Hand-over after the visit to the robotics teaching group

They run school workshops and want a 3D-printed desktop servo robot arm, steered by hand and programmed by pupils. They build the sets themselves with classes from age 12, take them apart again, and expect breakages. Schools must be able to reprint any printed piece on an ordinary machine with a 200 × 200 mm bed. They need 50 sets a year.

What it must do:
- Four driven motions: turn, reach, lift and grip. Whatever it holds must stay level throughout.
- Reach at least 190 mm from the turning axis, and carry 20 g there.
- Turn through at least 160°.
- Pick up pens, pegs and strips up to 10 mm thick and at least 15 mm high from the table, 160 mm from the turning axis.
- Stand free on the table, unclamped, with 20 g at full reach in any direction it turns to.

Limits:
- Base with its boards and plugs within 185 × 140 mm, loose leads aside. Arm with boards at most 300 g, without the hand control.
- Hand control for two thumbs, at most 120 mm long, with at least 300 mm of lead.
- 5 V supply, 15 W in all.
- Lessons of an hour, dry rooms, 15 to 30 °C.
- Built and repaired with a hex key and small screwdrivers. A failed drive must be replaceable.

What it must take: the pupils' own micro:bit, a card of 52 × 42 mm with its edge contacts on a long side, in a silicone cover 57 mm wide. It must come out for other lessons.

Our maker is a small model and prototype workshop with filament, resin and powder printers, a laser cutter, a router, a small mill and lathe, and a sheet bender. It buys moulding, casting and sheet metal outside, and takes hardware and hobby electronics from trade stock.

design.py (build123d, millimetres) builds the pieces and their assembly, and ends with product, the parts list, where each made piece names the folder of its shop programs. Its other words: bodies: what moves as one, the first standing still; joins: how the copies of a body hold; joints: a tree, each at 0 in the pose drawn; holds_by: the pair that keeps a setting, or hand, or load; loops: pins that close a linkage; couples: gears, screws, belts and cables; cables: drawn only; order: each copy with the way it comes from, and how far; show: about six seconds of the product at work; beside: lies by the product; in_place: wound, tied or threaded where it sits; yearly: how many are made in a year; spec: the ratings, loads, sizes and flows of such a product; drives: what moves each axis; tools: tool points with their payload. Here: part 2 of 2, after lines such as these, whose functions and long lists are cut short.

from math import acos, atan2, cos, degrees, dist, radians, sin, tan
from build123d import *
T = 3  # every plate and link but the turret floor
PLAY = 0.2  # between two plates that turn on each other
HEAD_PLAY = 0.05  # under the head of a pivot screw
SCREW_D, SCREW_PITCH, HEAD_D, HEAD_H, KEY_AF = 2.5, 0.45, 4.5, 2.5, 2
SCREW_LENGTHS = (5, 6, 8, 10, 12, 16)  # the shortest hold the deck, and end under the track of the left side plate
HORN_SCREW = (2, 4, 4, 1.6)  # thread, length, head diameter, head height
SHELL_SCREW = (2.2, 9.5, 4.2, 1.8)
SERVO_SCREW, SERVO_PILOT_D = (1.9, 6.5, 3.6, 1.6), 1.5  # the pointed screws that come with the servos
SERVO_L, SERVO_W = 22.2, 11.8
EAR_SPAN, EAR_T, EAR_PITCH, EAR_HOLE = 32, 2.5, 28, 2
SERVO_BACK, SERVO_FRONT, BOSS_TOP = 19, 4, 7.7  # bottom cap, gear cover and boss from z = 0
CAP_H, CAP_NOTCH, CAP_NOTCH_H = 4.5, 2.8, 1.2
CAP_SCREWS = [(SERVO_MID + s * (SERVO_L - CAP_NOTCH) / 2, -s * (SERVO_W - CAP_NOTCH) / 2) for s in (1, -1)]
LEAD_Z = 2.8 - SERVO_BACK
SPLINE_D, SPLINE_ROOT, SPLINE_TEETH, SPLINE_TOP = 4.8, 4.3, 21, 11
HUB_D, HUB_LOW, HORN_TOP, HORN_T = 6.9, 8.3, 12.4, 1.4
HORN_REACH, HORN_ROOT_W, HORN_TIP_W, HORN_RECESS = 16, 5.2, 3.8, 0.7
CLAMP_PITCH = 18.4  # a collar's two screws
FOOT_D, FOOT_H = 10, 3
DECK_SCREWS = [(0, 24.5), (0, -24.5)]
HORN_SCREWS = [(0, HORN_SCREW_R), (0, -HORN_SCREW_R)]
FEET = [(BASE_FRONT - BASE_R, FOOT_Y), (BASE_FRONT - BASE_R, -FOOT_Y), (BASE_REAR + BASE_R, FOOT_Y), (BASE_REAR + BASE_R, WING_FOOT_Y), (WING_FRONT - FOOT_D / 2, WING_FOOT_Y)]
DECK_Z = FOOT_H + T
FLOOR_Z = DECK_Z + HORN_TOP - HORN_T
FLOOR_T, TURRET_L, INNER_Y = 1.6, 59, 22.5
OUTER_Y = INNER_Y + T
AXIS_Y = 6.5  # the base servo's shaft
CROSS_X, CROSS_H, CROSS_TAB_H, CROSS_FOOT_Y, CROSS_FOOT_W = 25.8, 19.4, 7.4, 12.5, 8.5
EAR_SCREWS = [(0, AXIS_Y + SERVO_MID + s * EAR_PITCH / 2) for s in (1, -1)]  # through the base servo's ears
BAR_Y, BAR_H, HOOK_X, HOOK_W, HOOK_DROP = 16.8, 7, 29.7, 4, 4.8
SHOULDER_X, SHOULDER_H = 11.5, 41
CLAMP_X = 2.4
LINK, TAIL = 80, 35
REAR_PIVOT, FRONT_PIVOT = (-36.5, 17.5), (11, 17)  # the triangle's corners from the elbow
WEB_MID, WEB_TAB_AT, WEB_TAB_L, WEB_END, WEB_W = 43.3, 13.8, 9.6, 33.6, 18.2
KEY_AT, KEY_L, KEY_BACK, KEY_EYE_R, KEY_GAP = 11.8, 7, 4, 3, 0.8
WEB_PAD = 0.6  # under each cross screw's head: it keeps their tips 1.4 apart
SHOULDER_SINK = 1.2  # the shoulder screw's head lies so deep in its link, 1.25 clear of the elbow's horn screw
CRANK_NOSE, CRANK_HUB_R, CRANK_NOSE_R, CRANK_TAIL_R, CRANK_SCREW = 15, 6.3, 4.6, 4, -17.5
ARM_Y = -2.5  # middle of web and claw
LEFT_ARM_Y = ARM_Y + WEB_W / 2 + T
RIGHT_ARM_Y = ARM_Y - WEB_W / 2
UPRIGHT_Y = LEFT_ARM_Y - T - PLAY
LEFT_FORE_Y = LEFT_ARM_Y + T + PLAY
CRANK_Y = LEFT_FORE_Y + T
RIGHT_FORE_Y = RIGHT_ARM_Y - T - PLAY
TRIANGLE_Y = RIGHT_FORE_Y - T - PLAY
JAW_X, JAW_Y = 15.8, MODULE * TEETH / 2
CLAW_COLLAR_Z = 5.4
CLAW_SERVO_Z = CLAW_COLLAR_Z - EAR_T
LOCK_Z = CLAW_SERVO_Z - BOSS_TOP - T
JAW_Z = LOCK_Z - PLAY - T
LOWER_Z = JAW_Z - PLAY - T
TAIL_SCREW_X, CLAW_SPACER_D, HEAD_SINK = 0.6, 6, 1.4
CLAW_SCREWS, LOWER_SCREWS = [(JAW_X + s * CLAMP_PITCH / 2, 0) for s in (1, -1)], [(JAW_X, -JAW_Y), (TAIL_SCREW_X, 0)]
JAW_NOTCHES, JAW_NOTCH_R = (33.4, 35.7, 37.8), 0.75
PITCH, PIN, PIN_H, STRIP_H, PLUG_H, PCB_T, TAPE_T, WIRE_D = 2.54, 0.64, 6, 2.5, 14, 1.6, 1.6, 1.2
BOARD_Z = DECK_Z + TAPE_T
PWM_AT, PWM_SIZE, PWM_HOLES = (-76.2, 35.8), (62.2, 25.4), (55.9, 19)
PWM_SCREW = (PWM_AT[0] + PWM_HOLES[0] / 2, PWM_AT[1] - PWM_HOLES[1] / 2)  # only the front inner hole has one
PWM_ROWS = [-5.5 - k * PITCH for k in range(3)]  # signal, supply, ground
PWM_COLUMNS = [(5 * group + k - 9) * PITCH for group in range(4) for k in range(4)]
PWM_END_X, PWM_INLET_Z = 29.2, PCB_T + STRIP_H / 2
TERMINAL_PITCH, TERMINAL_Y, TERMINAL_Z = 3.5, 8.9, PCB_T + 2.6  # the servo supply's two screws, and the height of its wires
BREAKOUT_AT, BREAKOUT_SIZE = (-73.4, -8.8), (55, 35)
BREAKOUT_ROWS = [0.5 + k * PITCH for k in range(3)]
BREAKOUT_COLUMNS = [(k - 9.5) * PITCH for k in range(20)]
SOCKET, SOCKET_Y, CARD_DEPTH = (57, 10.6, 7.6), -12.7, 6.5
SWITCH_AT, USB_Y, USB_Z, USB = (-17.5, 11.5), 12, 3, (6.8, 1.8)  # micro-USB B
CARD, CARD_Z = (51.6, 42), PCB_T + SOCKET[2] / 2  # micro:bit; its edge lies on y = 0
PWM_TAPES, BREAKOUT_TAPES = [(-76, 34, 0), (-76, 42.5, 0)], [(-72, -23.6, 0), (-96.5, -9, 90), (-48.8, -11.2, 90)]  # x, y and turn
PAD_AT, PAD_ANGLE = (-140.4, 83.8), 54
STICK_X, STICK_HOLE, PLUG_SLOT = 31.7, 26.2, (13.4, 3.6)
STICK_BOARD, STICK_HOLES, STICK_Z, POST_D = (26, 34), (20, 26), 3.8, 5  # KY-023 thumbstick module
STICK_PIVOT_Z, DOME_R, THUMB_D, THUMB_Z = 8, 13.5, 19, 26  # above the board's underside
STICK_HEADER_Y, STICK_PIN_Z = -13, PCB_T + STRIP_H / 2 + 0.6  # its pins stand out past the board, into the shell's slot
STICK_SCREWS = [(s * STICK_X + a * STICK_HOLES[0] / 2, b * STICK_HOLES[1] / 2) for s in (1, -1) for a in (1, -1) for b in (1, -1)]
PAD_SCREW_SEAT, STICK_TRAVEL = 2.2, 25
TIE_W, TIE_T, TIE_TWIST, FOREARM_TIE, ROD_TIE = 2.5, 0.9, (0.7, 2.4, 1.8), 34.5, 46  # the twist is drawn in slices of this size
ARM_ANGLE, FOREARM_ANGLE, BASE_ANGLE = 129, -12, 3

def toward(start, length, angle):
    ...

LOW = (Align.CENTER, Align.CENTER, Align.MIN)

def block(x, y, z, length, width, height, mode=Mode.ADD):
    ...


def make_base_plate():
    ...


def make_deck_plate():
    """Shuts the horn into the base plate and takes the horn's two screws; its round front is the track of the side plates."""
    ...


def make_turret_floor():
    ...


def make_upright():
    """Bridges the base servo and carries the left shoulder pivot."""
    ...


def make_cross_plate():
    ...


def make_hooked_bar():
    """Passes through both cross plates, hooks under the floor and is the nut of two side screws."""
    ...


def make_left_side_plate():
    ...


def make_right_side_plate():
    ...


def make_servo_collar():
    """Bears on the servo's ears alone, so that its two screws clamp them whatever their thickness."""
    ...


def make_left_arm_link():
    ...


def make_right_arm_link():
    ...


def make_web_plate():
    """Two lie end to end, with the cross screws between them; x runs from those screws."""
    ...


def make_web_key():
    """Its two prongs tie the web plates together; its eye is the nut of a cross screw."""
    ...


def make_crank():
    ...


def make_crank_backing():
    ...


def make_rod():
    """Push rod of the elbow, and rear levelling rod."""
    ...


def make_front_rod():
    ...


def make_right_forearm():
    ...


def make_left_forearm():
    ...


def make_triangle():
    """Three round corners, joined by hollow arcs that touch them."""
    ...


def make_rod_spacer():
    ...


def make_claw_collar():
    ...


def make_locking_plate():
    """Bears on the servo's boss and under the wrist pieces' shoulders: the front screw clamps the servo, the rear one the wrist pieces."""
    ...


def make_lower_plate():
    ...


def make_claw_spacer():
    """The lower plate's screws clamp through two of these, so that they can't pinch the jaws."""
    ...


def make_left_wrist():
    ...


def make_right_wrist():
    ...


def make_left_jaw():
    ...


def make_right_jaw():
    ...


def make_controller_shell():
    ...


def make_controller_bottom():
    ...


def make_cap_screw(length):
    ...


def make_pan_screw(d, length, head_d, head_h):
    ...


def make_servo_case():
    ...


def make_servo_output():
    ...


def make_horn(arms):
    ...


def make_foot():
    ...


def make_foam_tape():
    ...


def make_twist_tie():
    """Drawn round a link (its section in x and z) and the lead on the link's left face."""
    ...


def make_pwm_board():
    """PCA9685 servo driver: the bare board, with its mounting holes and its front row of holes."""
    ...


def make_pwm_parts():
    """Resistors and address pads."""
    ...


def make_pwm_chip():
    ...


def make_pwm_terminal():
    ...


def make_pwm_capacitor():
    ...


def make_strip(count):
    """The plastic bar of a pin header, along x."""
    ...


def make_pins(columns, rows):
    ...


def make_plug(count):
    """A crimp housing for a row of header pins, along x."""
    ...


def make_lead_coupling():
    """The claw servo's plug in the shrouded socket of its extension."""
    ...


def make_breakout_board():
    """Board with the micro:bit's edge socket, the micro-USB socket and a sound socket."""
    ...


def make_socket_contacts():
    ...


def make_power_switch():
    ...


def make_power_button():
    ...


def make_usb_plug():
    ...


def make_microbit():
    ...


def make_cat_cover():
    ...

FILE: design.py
def make_stick_module():
    with BuildPart() as stick:  # board, gimbal with two potentiometers and a push switch, five-pin angled header
        with BuildSketch():
            RectangleRounded(*STICK_BOARD, 2)
            with GridLocations(*STICK_HOLES, 2, 2):
                Circle(1.5, mode=Mode.SUBTRACT)
        extrude(amount=PCB_T)
        block(0, 0, PCB_T, 13, 13, 9.5)
        block(8, 0, PCB_T, 3, 9, 8)
        block(0, 8, PCB_T, 9, 3, 8)
        block(-9.3, 0, PCB_T, 5.6, 6, 4)
        with Locations((0, 0, STICK_PIVOT_Z)):
            Sphere(4.05, mode=Mode.SUBTRACT)
            Cone(2.5, 5.5, 3.2, align=LOW, mode=Mode.SUBTRACT)
        block(0, STICK_HEADER_Y + STRIP_H / 2, PCB_T, 5 * PITCH, STRIP_H, PITCH + 0.6)
        for k in range(-2, 3):
            block(k * PITCH, STICK_HEADER_Y - PIN_H / 2, STICK_PIN_Z - PIN / 2, PIN, PIN_H, PIN)
    return stick.part


def make_stick_cap():
    """Lever, dome and thumb pad; the origin is the lever's pivot."""
    pad = THUMB_Z - STICK_PIVOT_Z
    with BuildPart() as cap:
        with BuildSketch(Plane.XZ):
            with BuildLine():
                neck, skirt = toward((0, 0), DOME_R, 70), toward((0, 0), DOME_R, 17)
                under, rim = toward((0, 0), DOME_R - 1, 80), toward((0, 0), DOME_R - 1, 18)
                ball = toward((0, 0), 4, 60)
                RadiusArc((0, -4), ball, -4)
                Polyline(ball, (ball[0], under[1]), under)
                RadiusArc(under, rim, DOME_R - 1)
                Line(rim, skirt)
                RadiusArc(skirt, neck, -DOME_R)
                Polyline(neck, (neck[0], pad - 2), (THUMB_D / 2 - 1.5, pad))
                ThreePointArc((THUMB_D / 2 - 1.5, pad), (THUMB_D / 2, pad + 1.8), (THUMB_D / 2 - 1.5, pad + 3.6))
                RadiusArc((THUMB_D / 2 - 1.5, pad + 3.6), (0, pad + 5), -24)
                Line((0, pad + 5), (0, -4))
            make_face()
        revolve(axis=Axis.Z)
    return cap.part


# ======== Places

SHOULDER = (SHOULDER_X, FLOOR_Z + SHOULDER_H)
ELBOW = toward(SHOULDER, LINK, ARM_ANGLE)
WRIST = toward(ELBOW, LINK, FOREARM_ANGLE)
WEB_SCREW = toward(SHOULDER, WEB_MID, ARM_ANGLE)
CRANK_PIN, TAIL_PIN = toward(SHOULDER, -TAIL, FOREARM_ANGLE), toward(ELBOW, -TAIL, FOREARM_ANGLE)
ROD_FOOT, ROD_HEAD = [(x + REAR_PIVOT[0], z + REAR_PIVOT[1]) for x, z in (SHOULDER, ELBOW)]
FRONT_ROD_START, FRONT_ROD_END = [(x + FRONT_PIVOT[0], z + FRONT_PIVOT[1]) for x, z in (ELBOW, WRIST)]
TURRET = (0, FLOOR_Z)


def at(place, y):
    return (place[0], y, place[1])


def standing(place, y, angle=0):
    """A plate along the arm: its origin at (x, z), its left face at y."""
    return Location(Plane(at(place, y), at(toward((0, 0), 1, angle), 0), (0, -1, 0)))


def from_left(place, y):
    return Location(at(place, y), (-90, 0, 0))


def from_right(place, y):
    return Location(at(place, y), (90, 0, 0))


def in_claw(x, y, z):
    return Pos(WRIST[0] + x, ARM_Y + y, WRIST[1] + z)


FLIP = Rot(180, 0, 0)
BASE = Location((0, AXIS_Y, 0), (0, 0, BASE_ANGLE))
PWM, BREAKOUT = BASE * Pos(*PWM_AT, BOARD_Z), BASE * Pos(*BREAKOUT_AT, BOARD_Z)
MICROBIT = BREAKOUT * Pos(0, SOCKET_Y - SOCKET[1] / 2 + CARD_DEPTH, CARD_Z)
PAD = Location((*PAD_AT, 0), (0, 0, PAD_ANGLE))
STICKS = [PAD * Pos(s * STICK_X, 0, STICK_Z) for s in (1, -1)]
WEB = standing(WEB_SCREW, ARM_Y, ARM_ANGLE) * Rot(90, 0, 0)
SERVOS = [Location(Plane((0, AXIS_Y, FLOOR_Z), (0, 1, 0), (0, 0, -1))),  # base
          Location(Plane(at(SHOULDER, -OUTER_Y), (1, 0, 0), (0, 1, 0))),  # shoulder
          standing(SHOULDER, OUTER_Y),  # elbow
          in_claw(JAW_X, JAW_Y, CLAW_SERVO_Z) * Location(Plane((0, 0, 0), (0, 1, 0), (0, 0, -1)))]  # claw
HORNS = [servo * Rot(0, 0, angle) for servo, angle in zip(SERVOS, (-BASE_ANGLE, -ARM_ANGLE, FOREARM_ANGLE, 90))]
CLAMPS = [(CLAMP_X, SHOULDER[1] + s * CLAMP_PITCH / 2) for s in (1, -1)]
SIDE_SCREWS = [(s * CROSS_X, FLOOR_Z + BAR_H) for s in (1, -1)]
COLLAR_Y = OUTER_Y + EAR_T + T
FOREARM_TIE_AT = standing(ELBOW, LEFT_FORE_Y, FOREARM_ANGLE) * Location((FOREARM_TIE, 0, 0), (0, 0, 90))
ROD_TIE_AT = standing(CRANK_PIN, LEFT_ARM_Y, ARM_ANGLE) * Location((ROD_TIE, 0, 0), (0, 0, 90))
COUPLING = Location(Plane((-40.5, 34.5, 45), (-1, 0, 0.34), (-0.3, 0.3, -0.88)))

PWM_HEADER = PWM * Location(Plane((STRIP_H / 2 - PWM_END_X, 0, PWM_INLET_Z), (0, 1, 0), (-1, 0, 0)))
SERVO_PLUGS = [PWM * Location((x, PWM_ROWS[1], PCB_T + STRIP_H), (0, 0, 90)) for x in PWM_COLUMNS[:4]]
# Breakout pins as (column, row). The signal row has the micro:bit's pins in their order, from the rear; the whole supply row is 3.3 V
COLUMN = {name: k for k, name in enumerate([*[f"P{n}" for n in range(17)], "3V", "P19", "P20"])}
SIGNAL, SUPPLY, GROUND = range(3)
STICK_INPUTS = [("P3", "P4", "P9"), ("P1", "P2", "P8")]  # two axes on analogue inputs, and the push switch
STICK_PINS = [[(COLUMN[names[0]], GROUND), (COLUMN[names[0]], SUPPLY), *[(COLUMN[name], SIGNAL) for name in names]] for names in STICK_INPUTS]
LOGIC_PINS = [(COLUMN["P20"], GROUND), (COLUMN["P19"], SIGNAL), (COLUMN["P20"], SIGNAL), (COLUMN["P20"], SUPPLY)]  # ground, SCL, SDA, 3.3 V
JUMPER_PLUGS = {pin: BREAKOUT * Pos(BREAKOUT_COLUMNS[pin[0]], BREAKOUT_ROWS[pin[1]], PCB_T + STRIP_H) for pin in (*STICK_PINS[0], *STICK_PINS[1], *LOGIC_PINS)}
STICK_PLUGS = [stick * Location((0, STICK_HEADER_Y, STICK_PIN_Z), (90, 0, 0)) for stick in STICKS]
INLET_PLUG = PWM_HEADER * Pos(PITCH / 2, 0, STRIP_H)  # five ways: the sixth pin, the servos' V+, stays bare
USB_PLUG = BREAKOUT * Pos(-BREAKOUT_SIZE[0] / 2, USB_Y, USB_Z)

if __name__ == "__main__":
    m5, m6, m8, m10, m12, m16 = (make_cap_screw(length) for length in SCREW_LENGTHS)
    case, output, horn, horn_screw = make_servo_case(), make_servo_output(), make_horn(1), make_pan_screw(*HORN_SCREW)
    cap_screw, shell_screw = make_pan_screw(1, 0, 2.3, 1), make_pan_screw(*SHELL_SCREW)
    cross, bar, collar, web, key, rod = make_cross_plate(), make_hooked_bar(), make_servo_collar(), make_web_plate(), make_web_key(), make_rod()
    foot, tape, tie, strip, long_strip = make_foot(), make_foam_tape(), make_twist_tie(), make_strip(4), make_strip(20)
    plug, stick_plug, stick, thumb = make_plug(3), make_plug(5), make_stick_module(), make_stick_cap()
    jumper_plug, claw_spacer, servo_screw = make_plug(1), make_claw_spacer(), make_pan_screw(*SERVO_SCREW)
    groups = [sum(PWM_COLUMNS[k:k + 4]) / 4 for k in range(0, 16, 4)]
    assembly = Compound(children=[
        BASE * Pos(0, 0, FOOT_H) * make_base_plate(),  # Base plate-1
        BASE * Pos(0, 0, DECK_Z) * make_deck_plate(),  # Deck plate-1
        *[BASE * Pos(x, y, FOOT_H) * foot for x, y in FEET],  # Foot
        Pos(0, 0, FLOOR_Z - FLOOR_T) * make_turret_floor(),  # Turret floor-1
        standing(TURRET, UPRIGHT_Y) * make_upright(),  # Upright-1
        *[Location(Plane.YZ) * Pos(0, FLOOR_Z, s * CROSS_X - T / 2) * cross for s in (1, -1)],  # Cross plate
        standing(TURRET, BAR_Y + T / 2) * bar,  # Hooked bar-1
        Rot(0, 0, 180) * standing(TURRET, BAR_Y + T / 2) * bar,  # Hooked bar-2
        standing(TURRET, OUTER_Y) * make_left_side_plate(),  # Left side plate-1
        standing(TURRET, -INNER_Y) * make_right_side_plate(),  # Right side plate-1
        *[standing((0, SHOULDER[1]), y) * collar for y in (COLLAR_Y, T - COLLAR_Y)],  # Servo collar
        standing(SHOULDER, LEFT_ARM_Y, ARM_ANGLE) * make_left_arm_link(),  # Left arm link-1
        standing(SHOULDER, RIGHT_ARM_Y, ARM_ANGLE) * make_right_arm_link(),  # Right arm link-1
        *[WEB * Location((0, 0, -T / 2), (0, 0, turn)) * web for turn in (0, 180)],  # Web plate
        *[standing(WEB_SCREW, ARM_Y, ARM_ANGLE + 180) * Rot(0, turn, 0) * Pos(0, 0, -T - KEY_GAP / 2) * key for turn in (0, 180)],  # Web key
        standing(SHOULDER, CRANK_Y, FOREARM_ANGLE) * make_crank(),  # Crank-1
        standing(SHOULDER, LEFT_FORE_Y, FOREARM_ANGLE) * make_crank_backing(),  # Crank backing-1
        standing(CRANK_PIN, LEFT_ARM_Y, ARM_ANGLE) * rod,  # Rod-1
        standing(ROD_FOOT, RIGHT_FORE_Y - T, ARM_ANGLE) * FLIP * rod,  # Rod-2
        standing(ROD_FOOT, RIGHT_FORE_Y - T - PLAY) * make_rod_spacer(),  # Rod spacer-1
        standing(ELBOW, LEFT_FORE_Y, FOREARM_ANGLE) * make_left_forearm(),  # Left forearm-1
        standing(ELBOW, RIGHT_FORE_Y, FOREARM_ANGLE) * make_right_forearm(),  # Right forearm-1
        standing(ELBOW, TRIANGLE_Y) * make_triangle(),  # Triangle-1
        standing(FRONT_ROD_START, RIGHT_FORE_Y, FOREARM_ANGLE) * make_front_rod(),  # Front rod-1
        standing(WRIST, LEFT_ARM_Y) * make_left_wrist(),  # Left wrist-1
        standing(WRIST, RIGHT_ARM_Y) * make_right_wrist(),  # Right wrist-1
        in_claw(0, 0, CLAW_COLLAR_Z) * make_claw_collar(),  # Claw collar-1
        in_claw(0, 0, LOCK_Z) * make_locking_plate(),  # Locking plate-1
        in_claw(0, 0, LOWER_Z) * make_lower_plate(),  # Lower plate-1
        *[in_claw(x, y, LOWER_Z + T) * claw_spacer for x, y in LOWER_SCREWS],  # Claw spacer
        in_claw(JAW_X, JAW_Y, JAW_Z) * make_left_jaw(),  # Left jaw-1
        in_claw(JAW_X, -JAW_Y, JAW_Z) * make_right_jaw(),  # Right jaw-1
        *[place * case for place in SERVOS],  # Servo case
        *[place * Pos(x, y, CAP_NOTCH_H - SERVO_BACK) * FLIP * cap_screw for place in SERVOS for x, y in CAP_SCREWS],  # Servo case screw
        *[place * output for place in HORNS],  # Servo output
        HORNS[0] * make_horn(2),  # Double horn-1
        *[place * horn for place in HORNS[1:]],  # Horn
        *[place * Pos(0, 0, HORN_TOP - HORN_RECESS) * horn_screw for place in HORNS],  # Horn screw
        *[Pos(x, y, FLOOR_Z + EAR_T) * servo_screw for x, y in EAR_SCREWS],  # Servo screw
        *[BASE * Pos(x, y, FOOT_H) * FLIP * servo_screw for x, y in HORN_SCREWS],  # Servo screw
        *[BASE * Pos(x, y, FOOT_H) * FLIP * m5 for x, y in DECK_SCREWS],  # Screw 5
        from_left(toward(SHOULDER, CRANK_SCREW, FOREARM_ANGLE), CRANK_Y) * m6,  # Screw 6-1
        from_right(FRONT_ROD_END, RIGHT_FORE_Y - T - HEAD_PLAY) * m6,  # Screw 6-2
        BASE * Pos(*PWM_SCREW, BOARD_Z + PCB_T) * m6,  # Screw 6-3
        from_left(SHOULDER, LEFT_ARM_Y - SHOULDER_SINK + HEAD_PLAY) * m8,  # Screw 8-1
        *[from_left(place, LEFT_FORE_Y + HEAD_PLAY) * m8 for place in (ELBOW, TAIL_PIN, WRIST)],  # Screw 8
        *[from_right(place, TRIANGLE_Y - T - HEAD_PLAY) * m8 for place in (ROD_HEAD, FRONT_ROD_START)],  # Screw 8
        from_right(WRIST, RIGHT_FORE_Y - T - HEAD_PLAY) * m8,  # Screw 8-7
        *[from_left(place, COLLAR_Y) * m10 for place in CLAMPS],  # Screw 10
        *[from_right(place, -COLLAR_Y) * m10 for place in CLAMPS],  # Screw 10
        from_left(CRANK_PIN, CRANK_Y + HEAD_PLAY) * m10,  # Screw 10-5
        from_right(ELBOW, TRIANGLE_Y - T - HEAD_PLAY) * m10,  # Screw 10-6
        *[in_claw(x, y, LOWER_Z + HEAD_SINK) * FLIP * m10 for x, y in LOWER_SCREWS],  # Screw 10
        *[from_left(place, OUTER_Y) * m12 for place in SIDE_SCREWS],  # Screw 12
        *[from_right(place, -OUTER_Y) * m12 for place in SIDE_SCREWS],  # Screw 12
        from_left(WEB_SCREW, LEFT_ARM_Y + WEB_PAD) * m12,  # Screw 12-5
        from_right(WEB_SCREW, RIGHT_ARM_Y - T - WEB_PAD) * m12,  # Screw 12-6
        from_right(ROD_FOOT, -OUTER_Y - HEAD_PLAY) * m12,  # Screw 12-7
        *[in_claw(x, y, CLAW_COLLAR_Z + T) * m16 for x, y in CLAW_SCREWS],  # Screw 16
        *[place * tie for place in (FOREARM_TIE_AT, ROD_TIE_AT)],  # Twist tie
        *[BASE * Location((x, y, DECK_Z), (0, 0, turn)) * tape for x, y, turn in PWM_TAPES + BREAKOUT_TAPES],  # Foam tape
        PWM * make_pwm_board(),  # PWM board-1
        PWM * make_pwm_parts(),  # PWM resistors-1
        PWM * make_pwm_chip(),  # PWM chip-1
        PWM * make_pwm_terminal(),  # PWM terminal-1
        PWM * make_pwm_capacitor(),  # PWM capacitor-1
        *[PWM * Pos(x, PWM_ROWS[0], PCB_T) * strip for x in groups],  # PWM signal header
        *[PWM * Pos(x, PWM_ROWS[1], PCB_T) * strip for x in groups],  # PWM supply header
        *[PWM * Pos(x, PWM_ROWS[2], PCB_T) * strip for x in groups],  # PWM ground header
        PWM * Pos(0, 0, PCB_T) * make_pins(PWM_COLUMNS, PWM_ROWS),  # PWM pins-1
        PWM_HEADER * make_strip(6),  # PWM inlet header-1
        PWM_HEADER * make_pins([(k - 2.5) * PITCH for k in range(6)], [0]),  # PWM inlet pins-1
        BREAKOUT * make_breakout_board(),  # Breakout board-1
        BREAKOUT * make_socket_contacts(),  # Breakout contacts-1
        BREAKOUT * Pos(0, BREAKOUT_ROWS[0], PCB_T) * long_strip,  # Breakout signal header-1
        BREAKOUT * Pos(0, BREAKOUT_ROWS[1], PCB_T) * long_strip,  # Breakout supply header-1
        BREAKOUT * Pos(0, BREAKOUT_ROWS[2], PCB_T) * long_strip,  # Breakout ground header-1
        BREAKOUT * Pos(0, 0, PCB_T) * make_pins(BREAKOUT_COLUMNS, BREAKOUT_ROWS),  # Breakout pins-1
        BREAKOUT * make_power_switch(),  # Power switch-1
        BREAKOUT * make_power_button(),  # Power button-1
        MICROBIT * make_microbit(),  # Microbit-1
        MICROBIT * make_cat_cover(),  # Cat cover-1
        *[place * plug for place in SERVO_PLUGS],  # Servo plug
        *[place * jumper_plug for place in JUMPER_PLUGS.values()],  # Jumper plug
        *[place * stick_plug for place in STICK_PLUGS],  # Stick plug
        INLET_PLUG * stick_plug,  # Inlet plug-1
        USB_PLUG * make_usb_plug(),  # Supply plug-1
        COUPLING * make_lead_coupling(),  # Lead coupling-1
        PAD * make_controller_shell(),  # Controller shell-1
        PAD * make_controller_bottom(),  # Controller bottom-1
        *[place * stick for place in STICKS],  # Stick module
        *[place * Pos(0, 0, STICK_PIVOT_Z) * thumb for place in STICKS],  # Stick cap
        *[PAD * Pos(x, y, PAD_SCREW_SEAT) * FLIP * shell_screw for x, y in STICK_SCREWS],  # Shell screw
    ])


# ======== Wiring

X, Y, Z = Vector(1, 0, 0), Vector(0, 1, 0), Vector(0, 0, 1)
LEAD_COLOURS = ["#4a3226 plastic", "#d8431c plastic", "#f0a010 plastic"]  # ground, supply, signal


def spot(place, x=0, y=0, z=0):
    return (place * Pos(x, y, z)).position


def way(place, x=0, y=0, z=0):
    return spot(place, x, y, z) - place.position


def listed(vector):
    return [round(v, 2) for v in vector]


def ribbon(stations, colours=LEAD_COLOURS, d=WIRE_D, bunched=False):
    """Wires side by side, or bunched round their middle. A station is (body, point, the way across the ribbon) and, where it is fixed, its heading."""
    points, wires = [Vector(s[1]) for s in stations], [[] for _ in colours]
    for i, (body, _, across, *fixed) in enumerate(stations):
        heading = (fixed[0] if fixed else (points[i + 1] - points[i]).normalized() + (points[i] - points[i - 1]).normalized()).normalized()
        step = (across - heading * across.dot(heading)).normalized() * max(across.length, d)
        for k, wire in enumerate(wires):
            u, v = toward((0, 0), 0.5 / sin(radians(180 / len(wires))), 360 * k / len(wires)) if bunched else (k - (len(wires) - 1) / 2, 0)
            wire.append([body, listed(points[i] + step * u + heading.cross(step) * v), listed(heading)])
    return [{"d": d, "finish": colour, "through": wire} for colour, wire in zip(colours, wires)]


def out_of_servo(body, servo):
    return (body, spot(servo, SERVO_W / 2 - 0.8, 0, LEAD_Z), way(servo, y=1), way(servo, x=1))


def at_plug(plug, sense=-1, place=0):
    """The wires' ends in a plug, so many pitches from its middle: sense -1 going in, 1 coming out."""
    return ("base", spot(plug, place * PITCH, 0, PLUG_H - 0.5), way(plug, x=PITCH), way(plug, z=sense))


def under_tie(body, place):
    return (body, spot(place, z=-WIRE_D / 2 - 0.05), way(place, x=-1), way(place, y=1))


ELBOW_LEAD = ribbon([
    out_of_servo("turret", SERVOS[2]), ("turret", (26, 38, 55.5), Z), ("turret", (32.5, 25, 49), Z), ("turret", (24, 18.5, 44), Z), ("turret", (5, 20, 43), Z),
    ("turret", (-11, 19.4, 35), Z + -X), ("turret", (-15.5, 24, 22.8), -X, Vector(-0.2, 1, -0.5)), ("turret", (-22, 38, 21.5), Z), ("base", (-12, 76, 4), Z),
    ("base", (-18, 93, 3), Z), ("base", (-38, 95, 14), Z + Y), ("base", (-64, 81, 30), Z + Y), ("base", (-86, 57, 41), Z + Y), ("base", (-100, 37, 38), Y + Z), at_plug(SERVO_PLUGS[0])])
SHOULDER_LEAD = ribbon([
    out_of_servo("turret", SERVOS[1]), ("turret", (26, -38, 54.5), -Z), ("turret", (32, -26, 46), -Z), ("turret", (24, -17, 41), -Z), ("turret", (4, -15.5, 38), -Z),
    ("turret", (-11, -10, 32), -Z - X), ("turret", (-16.5, 4.9, 23), -X, Vector(0, 1, -0.4)), ("turret", (-16.5, 16, 18.8), -X, Y), ("turret", (-16.3, 25, 18.8), -X, Y),
    ("turret", (-19, 38, 16), -X), ("base", (-32, 69, 6), -X - Y), ("base", (-55, 70, 13), -Y), ("base", (-67, 55, 31), -Y + Z), ("base", (-76, 45, 41), Z),
    ("base", (-90, 34, 37), Y + Z), at_plug(SERVO_PLUGS[2])])
BASE_LEAD = ribbon([
    out_of_servo("turret", SERVOS[0]), ("turret", (-6.4, 18.2, 30.8), Y + 0.6 * Z, -X - 0.3 * Z), ("turret", (-12.8, 4.9, 25.5), -X, Vector(0, -1, -0.35)),
    ("turret", (-14.5, -16, 18.8), -X, -Y), ("turret", (-14.5, -25, 19), -X, -Y), ("turret", (-22, -35, 19), -X + Z), ("turret", (-35, -28, 18), Z), ("turret", (-38, -8, 17), Z),
    ("turret", (-37, 13, 18), Z), ("base", (-35, 40, 24), Z), ("base", (-45, 54, 38), Z), ("base", (-66, 43, 46), Z), ("base", (-85, 31, 35), Y + Z), at_plug(SERVO_PLUGS[3])])
CLAW_LEAD = ribbon([
    out_of_servo("claw", SERVOS[3]), ("claw", (53, 21, 118.5), X - Z), ("claw", (40, 25, 110), -Z), ("left forearm", (17, 17.5, 108), -Z), under_tie("left forearm", FOREARM_TIE_AT),
    ("left forearm", (-25, 17.5, 118), -Z), ("left forearm", (-52, 25, 132), -Z), ("left forearm", (-68, 25, 132), X - Z), ("push rod", (-68, 17, 116), X + Z),
    under_tie("push rod", ROD_TIE_AT), ("push rod", (-40, 15, 86), X + Z),
    ("base", spot(COUPLING, z=3), way(COUPLING, x=-1.6), way(COUPLING, z=1))])
CLAW_EXTENSION = ribbon([
    ("base", spot(COUPLING, z=2 * PLUG_H - 1), way(COUPLING, x=-1.6), way(COUPLING, z=1)), ("base", (-58, 45, 13.8), X + Y), ("base", (-68, 33, 22), X - Y + Z), ("base", (-77, 22, 20), Z),
    ("base", (-88, 19, 27), Z + X), ("base", (-74, 28, 43), Z - X), ("base", (-61, 41, 61), -X), ("base", (-66, 50, 73), -X - Y), ("base", (-82, 46, 62), Y), ("base", (-96, 33, 42), Y),
    at_plug(SERVO_PLUGS[1])])


def jumpers(pins, route, plug, places, colours):
    """A bundle from single plugs on the breakout's pins to those places in one plug."""
    bundle = ribbon([at_plug(JUMPER_PLUGS[pins[1]], 1), *route, at_plug(plug)], colours, bunched=True)
    for wire, pin, place in zip(bundle, pins, places):
        wire["through"][0][1], wire["through"][-1][1] = listed(at_plug(JUMPER_PLUGS[pin])[1]), listed(at_plug(plug, place=place)[1])
    return bundle


def coil(radius, *heights):
    """Slack that lies behind the base: a station at every quarter of a clockwise turn."""
    return [("base", (*toward(COIL_AT, radius, -90 * k), z), Z, Vector(toward((0, 0), 1, -90 * (k + 1)))) for k, z in enumerate(heights)]


STICK_COLOURS = ["black plastic", "#c82818 plastic", "#e87818 plastic", "#e8c818 plastic", "#108070 plastic"]
STICK_PLACES = (2, 1, 0, -1, -2)  # a stick's header: ground, supply, two axes, switch
INLET = {name: 2 - k for k, name in enumerate(("GND", "OE", "SCL", "SDA", "VCC"))}  # the driver's header; the module holds OE low
COIL_AT = (-152, -36)

STICK_WIRES = [  # jumpers of about 400 mm, so that the controller can be held clear of the arm
    *jumpers(STICK_PINS[0], [("base", (-92, -14, 50), -Y, -X - 0.6 * Y + 0.5 * Z), ("base", (-112, -20, 40), -Y + Z), *coil(32, 15, 3, 2), ("base", (-174, 2, 6), Z), ("base", (-146, 12, 9), Z),
                             ("base", (-124, 20, 24), Z), ("base", (-113, 52, 22), Z), ("base", (-90, 72, 8), Z), ("base", (-85, 86, 6), Z)], STICK_PLUGS[0], STICK_PLACES, STICK_COLOURS),
    *jumpers(STICK_PINS[1], [("base", (-102, -3, 41), -Y, -X + 0.3 * Z), ("base", (-120, -12, 30), -Y + Z), *coil(26, 11, 6, 6, 6, 3, 2, 2), ("base", (-168, 0, 2), Z),
                             ("base", (-152, 15, 2), Z), ("base", (-136, 19, 2), Z), ("base", (-128, 30, 4), Z)], STICK_PLUGS[1], STICK_PLACES, STICK_COLOURS)]
DRIVER_WIRES = jumpers(LOGIC_PINS, [("base", (-62, 4, 45), Y, -X), ("base", (-94, 14, 44), Y), ("base", (-122, 29, 36), Y), ("base", (-135, 35, 22), Y, -Z)],
                       INLET_PLUG, [INLET[name] for name in ("GND", "SCL", "SDA", "VCC")], ["black plastic", "#4a3226 plastic", "#e87818 plastic", "#c82818 plastic"])
SERVO_CORD = ribbon([  # the adapter's twin cord, 0.5 mm2, clamped in the driver's terminal and led away under the shelf
    ("base", spot(PWM, 0, TERMINAL_Y, TERMINAL_Z), way(PWM, x=TERMINAL_PITCH), way(PWM, y=1)), ("base", spot(PWM, 0, 14, TERMINAL_Z), way(PWM, x=TERMINAL_PITCH), way(PWM, y=1)),
    ("base", (-73, 62, 6.4), X + Z, X - 0.9 * Z), ("base", (-67, 53, 0.9), X, -Y), ("base", (-84, 32, 0.9), X - Y), ("base", (-110, 20, 0.9), -Y), ("base", (-150, 5, 0.9), -Y, -X - 0.2 * Y)],
    ["#c82818 plastic", "black plastic"], d=1.8)
USB_CORD = {"d": 3.5, "finish": "black rubber", "through": [["base", listed(spot(USB_PLUG, x=-22)), listed(way(USB_PLUG, x=-1))], ["base", [-150, 0, 1.8], [-1, -0.2, 0]]]}


# ======== The product


def copies(name, *numbers):
    return [f"{name}-{n}" for n in numbers]


def printed(colour, *names):
    return {name: {"folder": name.lower().replace(" ", "_"), "material": "PLA", "finish": colour} for name in names}


def bought(name, material, finish, grams, **more):
    return {"bought": name, "material": material, "finish": finish, "grams": grams, **more}


def thread(male, d, pitch, start, end):
    return [{"male": male, "d": d, "pitch": pitch, "from": [0, 0, start], "to": [0, 0, end]}]


def hinge(name, on, moves, place, y, **more):
    return {"name": name, "type": "hinge", "on": on, "moves": moves, "at": list(at(place, y)), "axis": [0, 1, 0], **more}


def loop(first, second, place, y):
    return {"between": [first, second], "at": list(at(place, y)), "axis": [0, 1, 0]}


def put(names, source=None, travel=20):
    return {"put": [names] if isinstance(names, str) else names, **({"from": listed(source), "travel": travel} if source is not None else {})}


def servo(n):
    return [f"Servo case-{n}", f"Servo output-{n}", *copies("Servo case screw", 2 * n - 1, 2 * n)]


RED, ORANGE = "#d3301a plastic", "#f5740c plastic"
SG90 = "hobby servo SG90 micro 9 g, plastic gears, 4.8 V, 0.18 N m, 0.7 A at stall"
PCA = "PCA9685 16-channel PWM servo driver module, 5 V, with a 6 A screw terminal for the servo supply"
SHIELD = "micro:bit edge-connector breakout module with power switch and micro-USB socket, 5 V"
CONTROLLER = "BBC micro:bit controller module in its silicone cover"
THUMBSTICK = "thumbstick module KY-023, two 10 k potentiometers, centring springs and push switch"
PWM_PARTS = ["PWM board-1", "PWM resistors-1", "PWM chip-1", "PWM terminal-1", "PWM capacitor-1", "PWM pins-1", "PWM inlet header-1", "PWM inlet pins-1",
             *[f"PWM {row} header-{n}" for row in ("signal", "supply", "ground") for n in (1, 2, 3, 4)]]
BREAKOUT_PARTS = ["Breakout board-1", "Breakout contacts-1", "Breakout pins-1", "Power switch-1", "Power button-1", *[f"Breakout {row} header-1" for row in ("signal", "supply", "ground")]]
ARM_BACK = Vector(at(toward((0, 0), 1, ARM_ANGLE + 90), 0))
JUMPERS, FOOT_NUMBERS = range(1, len(JUMPER_PLUGS) + 1), range(1, len(FEET) + 1)
STALL, RUNNING, SERVO_SPEED = 0.18, 0.09, 600  # N m at stall and continuous; degrees a second without load

product = {
    "name": "Printed desktop robot arm",
    "yearly": 50,
    "pieces": {
        **printed(ORANGE, "Base plate", "Upright", "Cross plate", "Hooked bar", "Servo collar", "Web plate", "Web key", "Crank", "Rod spacer", "Triangle",
                  "Claw collar", "Locking plate", "Lower plate", "Claw spacer"),
        **printed(RED, "Deck plate", "Turret floor", "Left side plate", "Right side plate", "Left arm link", "Right arm link", "Crank backing", "Rod", "Left forearm",
                  "Right forearm", "Front rod", "Left wrist", "Right wrist", "Left jaw", "Right jaw", "Controller shell", "Controller bottom"),
        # The frame has no nuts: its screws form their own threads in the prints, and the formed thread locks them.
        # Crank, web, claw and board screws have about two diameters of thread, the deck's 4 mm. The others have one 3 mm plate, which strips at about 170 N;
        # a stalled servo puts under 20 N across a pivot. A pivot screw is backed off until its link is free. A collar's screw is driven
        # until its head touches, then an eighth of a turn at the claw and a third at the sides: about 20 N, which holds a stalled servo.
        **{f"Screw {n}": bought(f"socket cap screw M2.5 x {n}, ISO 4762, thread-forming in plastic", "steel", "blackened steel", round(0.27 + 0.033 * n, 2),
                                threads=thread(True, SCREW_D, -SCREW_PITCH, 0, -n)) for n in SCREW_LENGTHS},
        "Horn screw": {"bought": "ISO7045 M2x4"},
        "Servo screw": {"bought": "TAPPING 1.9x6.5"},
        "Shell screw": {"bought": "TAPPING 2.2x9.5"},
        "Foot": {"bought": "FOOT 10x3"},
        "Servo case": bought(SG90, "polycarbonate", "#10207a plastic", 8.3),
        "Servo case screw": bought(SG90, "steel", "zinc steel", 0.03),
        "Servo output": bought(SG90, "acetal (POM)", "white plastic", 0.5, threads=thread(False, HORN_SCREW[0], 0.4, SPLINE_TOP, SPLINE_TOP - 4.5)),
        "Horn": bought("single-arm horn for a 21-tooth spline", "PA6", "white plastic", 0.2),
        "Double horn": bought("double-arm horn for a 21-tooth spline", "PA6", "white plastic", 0.3),
        "Twist tie": bought("twist tie 2.5 x 50, steel wire in PVC", "PVC", "black plastic", 0.15, flexible=True),
        "Foam tape": bought("double-sided foam tape 30 x 5 x 1.6", "foam", "white plastic", 0.05),
        "PWM board": bought(PCA, "FR4", "#14204e plastic", 4.8),
        "PWM resistors": bought(PCA, "tin", "tin", 0.2),
        "PWM chip": bought(PCA, "epoxy", "black plastic", 0.1),
        "PWM terminal": bought(PCA, "PA6", "#2a9468 plastic", 1),
        "PWM capacitor": bought(PCA, "aluminium", "black plastic", 0.9),
        "PWM signal header": bought(PCA, "PBT-GF30", "#d8b818 plastic", 0.1),
        "PWM supply header": bought(PCA, "PBT-GF30", "#c02820 plastic", 0.1),
        "PWM ground header": bought(PCA, "PBT-GF30", "black plastic", 0.1),
        "PWM inlet header": bought(PCA, "PBT-GF30", "black plastic", 0.1),
        "PWM pins": bought(PCA, "brass", "tin", 1),
        "PWM inlet pins": bought(PCA, "brass", "tin", 0.12),
        "Breakout board": bought(SHIELD, "FR4", "#1c1c1e plastic", 12),
        "Breakout contacts": bought(SHIELD, "phosphor bronze", "tin", 1.5),
        "Breakout signal header": bought(SHIELD, "PBT-GF30", "#d8b818 plastic", 0.4),
        "Breakout supply header": bought(SHIELD, "PBT-GF30", "#c02820 plastic", 0.4),
        "Breakout ground header": bought(SHIELD, "PBT-GF30", "black plastic", 0.4),
        "Breakout pins": bought(SHIELD, "brass", "tin", 1.25),
        "Power switch": bought(SHIELD, "PA6", "white plastic", 0.5),
        "Power button": bought(SHIELD, "acetal (POM)", "#1860c8 plastic", 0.1),
        "Microbit": bought(CONTROLLER, "FR4", "black plastic", 8),
        "Cat cover": bought(CONTROLLER, "silicone", "#1f7fc4 rubber", 11),
        "Servo plug": bought("three-way servo plug, 2.54 mm, 3 A", "PA6", "black plastic", 0.4),
        "Jumper plug": bought("single jumper plug, 2.54 mm, 3 A", "PA6", "black plastic", 0.15),
        "Stick plug": bought("five-way jumper plug, 2.54 mm, 3 A", "PA6", "black plastic", 0.6),
        "Inlet plug": bought("five-way jumper plug, 2.54 mm, 3 A", "PA6", "black plastic", 0.6),
        "Supply plug": bought("micro-USB plug on the cord of the logic supply, 5 V 0.5 A", "PVC", "black plastic", 2.5),
        "Lead coupling": bought("servo plug and extension socket, three-way, 3 A", "PA6", "black plastic", 1),
        "Stick module": bought(THUMBSTICK, "FR4", "black plastic", 7.5),
        "Stick cap": bought(THUMBSTICK, "ABS", "#222222 plastic", 2.5),
    },
    # The controller lies loose on the table and the lead coupling hangs on its leads; both count as base
    "bodies": {
        "base": ["Base plate-1", "Deck plate-1", "Servo output-1", "Double horn-1", "Horn screw-1", *copies("Servo screw", 3, 4)],
        "turret": ["Turret floor-1", "Upright-1", *copies("Cross plate", 1, 2), *copies("Hooked bar", 1, 2), "Left side plate-1", "Right side plate-1", *copies("Servo collar", 1, 2),
                   *copies("Servo case", 1, 2, 3), *copies("Servo case screw", *range(1, 7)), *copies("Servo screw", 1, 2), "Screw 8-1", *copies("Screw 10", 1, 2, 3, 4), *copies("Screw 12", 1, 2, 3, 4), "Rod spacer-1"],
        "upper arm": ["Left arm link-1", "Right arm link-1", *copies("Web plate", 1, 2), *copies("Web key", 1, 2), "Servo output-2", "Horn-1", "Horn screw-2", "Screw 8-2",
                      "Screw 10-6", *copies("Screw 12", 5, 6)],
        "crank": ["Crank-1", "Crank backing-1", "Screw 6-1", "Servo output-3", "Horn-2", "Horn screw-3"],
        "push rod": ["Rod-1", "Screw 10-5", "Screw 8-3", "Twist tie-2"],
        "rear rod": ["Rod-2", "Screw 12-7", "Screw 8-5"],
        "left forearm": ["Left forearm-1", "Twist tie-1"],
        "right forearm": ["Right forearm-1"],
        "triangle": ["Triangle-1"],
        "front rod": ["Front rod-1", "Screw 8-6"],
        "claw": ["Left wrist-1", "Right wrist-1", "Claw collar-1", "Locking plate-1", "Lower plate-1", *copies("Claw spacer", 1, 2), "Servo case-4", *copies("Servo case screw", 7, 8),
                 "Screw 6-2", *copies("Screw 8", 4, 7), *copies("Screw 10", 7, 8), *copies("Screw 16", 1, 2)],
        "left jaw": ["Left jaw-1", "Servo output-4", "Horn-3", "Horn screw-4"],
        "right jaw": ["Right jaw-1"],
        "first stick": ["Stick cap-1"],
        "second stick": ["Stick cap-2"],
    },
    # The base horn is screwed down. The others need no join: each lies in a cut-out of its own shape, and the plates beside its lever keep the lever on it.
    "joins": [
        # Feet and tape are self-adhesive, and the ties hold by their twisted wire
        *[[f"Foot-{n}", "Base plate-1", "glue"] for n in FOOT_NUMBERS],
        *[[f"Foam tape-{n}", other, "glue"] for n in range(1, 6) for other in ("Base plate-1", "PWM board-1" if n < 3 else "Breakout board-1")],
        ["Twist tie-1", "Left forearm-1", "tie"], ["Twist tie-2", "Rod-1", "tie"],
        # Card and plugs are gripped by sprung contacts, and pull off by hand
        ["Microbit-1", "Breakout board-1", "press"], ["Supply plug-1", "Breakout board-1", "press"], ["Inlet plug-1", "PWM inlet pins-1", "press"],
        *[[f"Servo plug-{n}", "PWM pins-1", "press"] for n in (1, 2, 3, 4)],
        *[[f"Jumper plug-{n}", "Breakout pins-1", "press"] for n in JUMPERS],
        *[[f"Stick plug-{n}", f"Stick module-{n}", "press"] for n in (1, 2)],
    ],
    "joints": [
        {"name": "base", "type": "hinge", "on": "base", "moves": "turret", "at": [0, AXIS_Y, FLOOR_Z], "axis": [0, 0, 1], "range": [BASE_ANGLE - 90, BASE_ANGLE + 90]},
        # Limits are the controller's. It also keeps the angle inside the elbow between 20 and 155 degrees, where no links meet, and stops
        # the claw's heel on the table, which it reaches from 145 to 175 mm out; the jaws then lie 6.4 mm over it.
        # It ramps these three axes to 120 degrees a second in half a second, so that 20 g at full reach doesn't lift a foot; that is to be tested.
        hinge("shoulder", "turret", "upper arm", SHOULDER, RIGHT_ARM_Y, range=[-6, 108]),
        hinge("elbow", "turret", "crank", SHOULDER, CRANK_Y, range=[-32, 68], after={"shoulder": 60}),
        hinge("crank pin", "crank", "push rod", CRANK_PIN, LEFT_ARM_Y),
        hinge("left elbow pin", "upper arm", "left forearm", ELBOW, LEFT_ARM_Y),
        hinge("right elbow pin", "upper arm", "right forearm", ELBOW, RIGHT_FORE_Y),
        hinge("triangle pin", "upper arm", "triangle", ELBOW, TRIANGLE_Y),
        hinge("rear rod pin", "turret", "rear rod", ROD_FOOT, -INNER_Y),
        hinge("front rod pin", "triangle", "front rod", FRONT_ROD_START, TRIANGLE_Y),
        hinge("wrist", "left forearm", "claw", WRIST, LEFT_ARM_Y),
        # Below 0 the servo takes up the play of the teeth and presses the shut jaws together.
        {"name": "grip", "type": "hinge", "on": "claw", "moves": "left jaw", "at": listed(spot(in_claw(JAW_X, JAW_Y, JAW_Z))), "axis": [0, 0, 1], "range": [-3, 70]},
        {"name": "idle jaw", "type": "hinge", "on": "claw", "moves": "right jaw", "at": listed(spot(in_claw(JAW_X, -JAW_Y, JAW_Z))), "axis": [0, 0, 1]},
        # A stick is a gimbal that its springs centre; it can't turn about its own axis
        *[{"name": name, "type": "ball", "on": "base", "moves": name, "at": listed(spot(place, z=STICK_PIVOT_Z)), "axis": [0, 0, 1],
           "range": [-STICK_TRAVEL, STICK_TRAVEL], "holds_by": [f"Stick cap-{n}", f"Stick module-{n}"]}
          for n, name, place in zip((1, 2), ("first stick", "second stick"), STICKS)],
    ],
    "loops": [
        loop("push rod", "left forearm", TAIL_PIN, LEFT_ARM_Y),
        loop("rear rod", "triangle", ROD_HEAD, TRIANGLE_Y),
        loop("front rod", "claw", FRONT_ROD_END, RIGHT_FORE_Y),
        loop("right forearm", "claw", WRIST, RIGHT_FORE_Y),
    ],
    "couples": [{"follows": "idle jaw", "drive": "grip", "ratio": -1, "between": ["Right jaw-1", "Left jaw-1"]}],
    "drives": [{"joint": joint, "by": [f"Servo case-{n}", f"Servo output-{n}"], "rated": RUNNING, "peak": STALL, "speed": SERVO_SPEED, "brake": False}
               for n, joint in enumerate(("base", "shoulder", "elbow", "grip"), 1)],
    "tools": [{"on": "Lower plate-1", "at": listed(spot(in_claw(JAW_X + JAW_NOTCHES[0], 0, JAW_Z + T / 2))), "payload_kg": 0.02}],
    # Servo rail: 5 V, 3 A from a plug-in adapter with its own short-circuit protection. Its cord goes straight into the driver's 6 A screw
    # terminal, behind which the module guards against wrong polarity; no USB contact, switch or jumper carries servo current.
    # Driver outputs 0 to 3: elbow servo, claw servo (through an extension), shoulder servo, base servo; each 0.7 A at stall, 2.8 A in all.
    # Logic rail: 5 V, 0.1 A from any USB port, through the supply plug and the breakout's power switch. The breakout makes 3.3 V of it for
    # the micro:bit, the sticks and the driver's chip; four jumpers take ground, SCL (P19), SDA (P20) and 3.3 V to the driver.
    # Stop: the power switch ends the pulses, and all four servos go slack; pulling the adapter takes their supply away too.
    # Each servo reads its own potentiometer and has no brake. First stick: axes on P3 and P4, switch on P9. Second stick: axes on P1 and P2,
    # switch on P8. P1 to P4 are analogue inputs; the micro:bit's display, which shares P3 and P4, stays off.
    "cables": [*ELBOW_LEAD, *SHOULDER_LEAD, *BASE_LEAD, *CLAW_LEAD, *CLAW_EXTENSION, *STICK_WIRES, *DRIVER_WIRES, *SERVO_CORD, USB_CORD],
    # A side servo is changed alone: with its collar off it is drawn out 8 mm, turned until its horn lies along the window, and lifted away.
    # The turret comes off by the horn screw under the base, and the claw by its three pivot screws.
    "order": [
        put("Base plate-1"), put("Double horn-1", Z), put("Deck plate-1", Z), put(copies("Screw 5", 1, 2), -Z), put(copies("Servo screw", 3, 4), -Z), put(copies("Foot", *FOOT_NUMBERS), -Z),
        {"group": "upper arm", "steps": [
            put("Web key-1"), put("Web plate-1", -ARM_BACK), put("Web plate-2", -ARM_BACK), put("Web key-2", ARM_BACK),
            put("Left arm link-1", Y), put("Screw 12-5", Y), put("Right arm link-1", -Y), put("Screw 12-6", -Y)]},
        {"group": "crank", "steps": [put("Crank backing-1"), put("Crank-1", Y), put("Screw 6-1", Y), put("Rod-1", -Y), put("Screw 10-5", Y)]},
        {"group": "right side", "steps": [
            put("Right side plate-1"), put(servo(2), -Y), put("Servo collar-2", -Y, 30), put(copies("Screw 10", 3, 4), -Y), put("Horn-1", Y), put("Horn screw-2", Y),
            put("Screw 12-7", -Y), put("Rod spacer-1", Y), put("Rod-2", Y)]},
        {"group": "left side", "steps": [
            put("Left side plate-1"), put(servo(3), Y), put("Servo collar-1", Y, 30), put(copies("Screw 10", 1, 2), Y), put("Horn-2", -Y), put("Horn screw-3", -Y)]},
        {"group": "turret", "steps": [
            put("Turret floor-1"), put(servo(1), Z), put(copies("Servo screw", 1, 2), Z, 30), put("Upright-1", Z, 30), put(copies("Cross plate", 1, 2), Z),
            put("Hooked bar-1", X, 70), put("Hooked bar-2", -X, 70),
            put("@upper arm", Vector(at(toward((0, 0), 1, ARM_ANGLE), 0)), 30), put("Screw 8-1", Y), put("@right side", -Y), put(copies("Screw 12", 3, 4), -Y),
            put("@crank", Y), put("@left side", Y), put(copies("Screw 12", 1, 2), Y)]},
        put("@turret", Z), put("Horn screw-1", -Z),
        put("Left forearm-1", Y), put(copies("Screw 8", 2, 3), Y),
        {"group": "claw", "steps": [
            put("Claw collar-1"), put("Left wrist-1", -Z), {"put": ["Right wrist-1"], "path": [[0, 0, -T], [-30, 0, 0]]}, put(servo(4), -Z, 40), put("Locking plate-1", -Z),
            put(copies("Screw 16", 1, 2), Z), put("Horn-3", -Z), put("Horn screw-4", -Z), put("Left jaw-1", -Z), put("Right jaw-1", -Z), put(copies("Claw spacer", 1, 2), -Z),
            put("Lower plate-1", X, 40), put(copies("Screw 10", 7, 8), -Z),
            put("Right forearm-1", -Y), put("Screw 8-7", -Y), put("Front rod-1", -Y), put("Screw 6-2", -Y), put("Triangle-1", -Y), put("Screw 8-6", -Y)]},
        put("@claw", -Y, 60), put("Screw 8-4", Y), put("Screw 10-6", -Y), put("Screw 8-5", -Y),
        put(copies("Foam tape", *range(1, 6)), Z, 5), put(PWM_PARTS, Z), put("Screw 6-3", Z), put(BREAKOUT_PARTS, Z), put(["Microbit-1", "Cat cover-1"], way(BASE, y=-1)),
        {"group": "controller", "steps": [
            put("Controller bottom-1"), put(["Stick module-1", "Stick cap-1"], Z), put(["Stick module-2", "Stick cap-2"], Z), put("Controller shell-1", Z, 40),
            put(copies("Shell screw", *range(1, 9)), -Z), put(copies("Stick plug", 1, 2), way(PAD, y=-1))]},
        put("@controller", Z),
        *[put(f"Servo plug-{n}", Z, 10) for n in (1, 2, 3, 4)], *[put(f"Jumper plug-{n}", Z, 10) for n in JUMPERS],
        put("Inlet plug-1", way(BASE, x=-1), 10), put("Supply plug-1", way(BASE, x=-1), 10), put("Lead coupling-1", Y),
        {"put": copies("Twist tie", 1, 2), "in_place": "tied"},
    ],
    "beside": ["Controller shell-1", "Controller bottom-1", *[f"Stick {part}-{n}" for part in ("module", "cap") for n in (1, 2)]],
    "show": [
        {"move": {"base": -35, "shoulder": 65, "elbow": 30, "grip": 45, "first stick.tilt": 15, "second stick.lean": 15}, "seconds": 1.4},
        {"move": {"shoulder": 103, "elbow": 56}, "seconds": 1},
        {"move": {"grip": 8, "second stick.lean": -15}, "seconds": 0.4},
        {"move": {"base": 10, "shoulder": 65, "elbow": 15, "first stick.tilt": -15}, "seconds": 1.1},
        {"move": {"base": 58, "shoulder": 103, "elbow": 56, "first stick.tilt": 15}, "seconds": 1.1},
        {"move": {"grip": 45, "second stick.lean": 15}, "seconds": 0.4},
        {"move": {"base": 0, "shoulder": 0, "elbow": 0, "grip": 0, "first stick.tilt": 0, "second stick.lean": 0}, "seconds": 1.8},
    ],
    "spec": {"grams": 240, "volts": 5, "watts": 15, "work": [{"drive": "grip", "by": "motor", "out": "idle jaw", "travel": 70, "newtons": 35, "rated": 1000 * STALL}]},
}
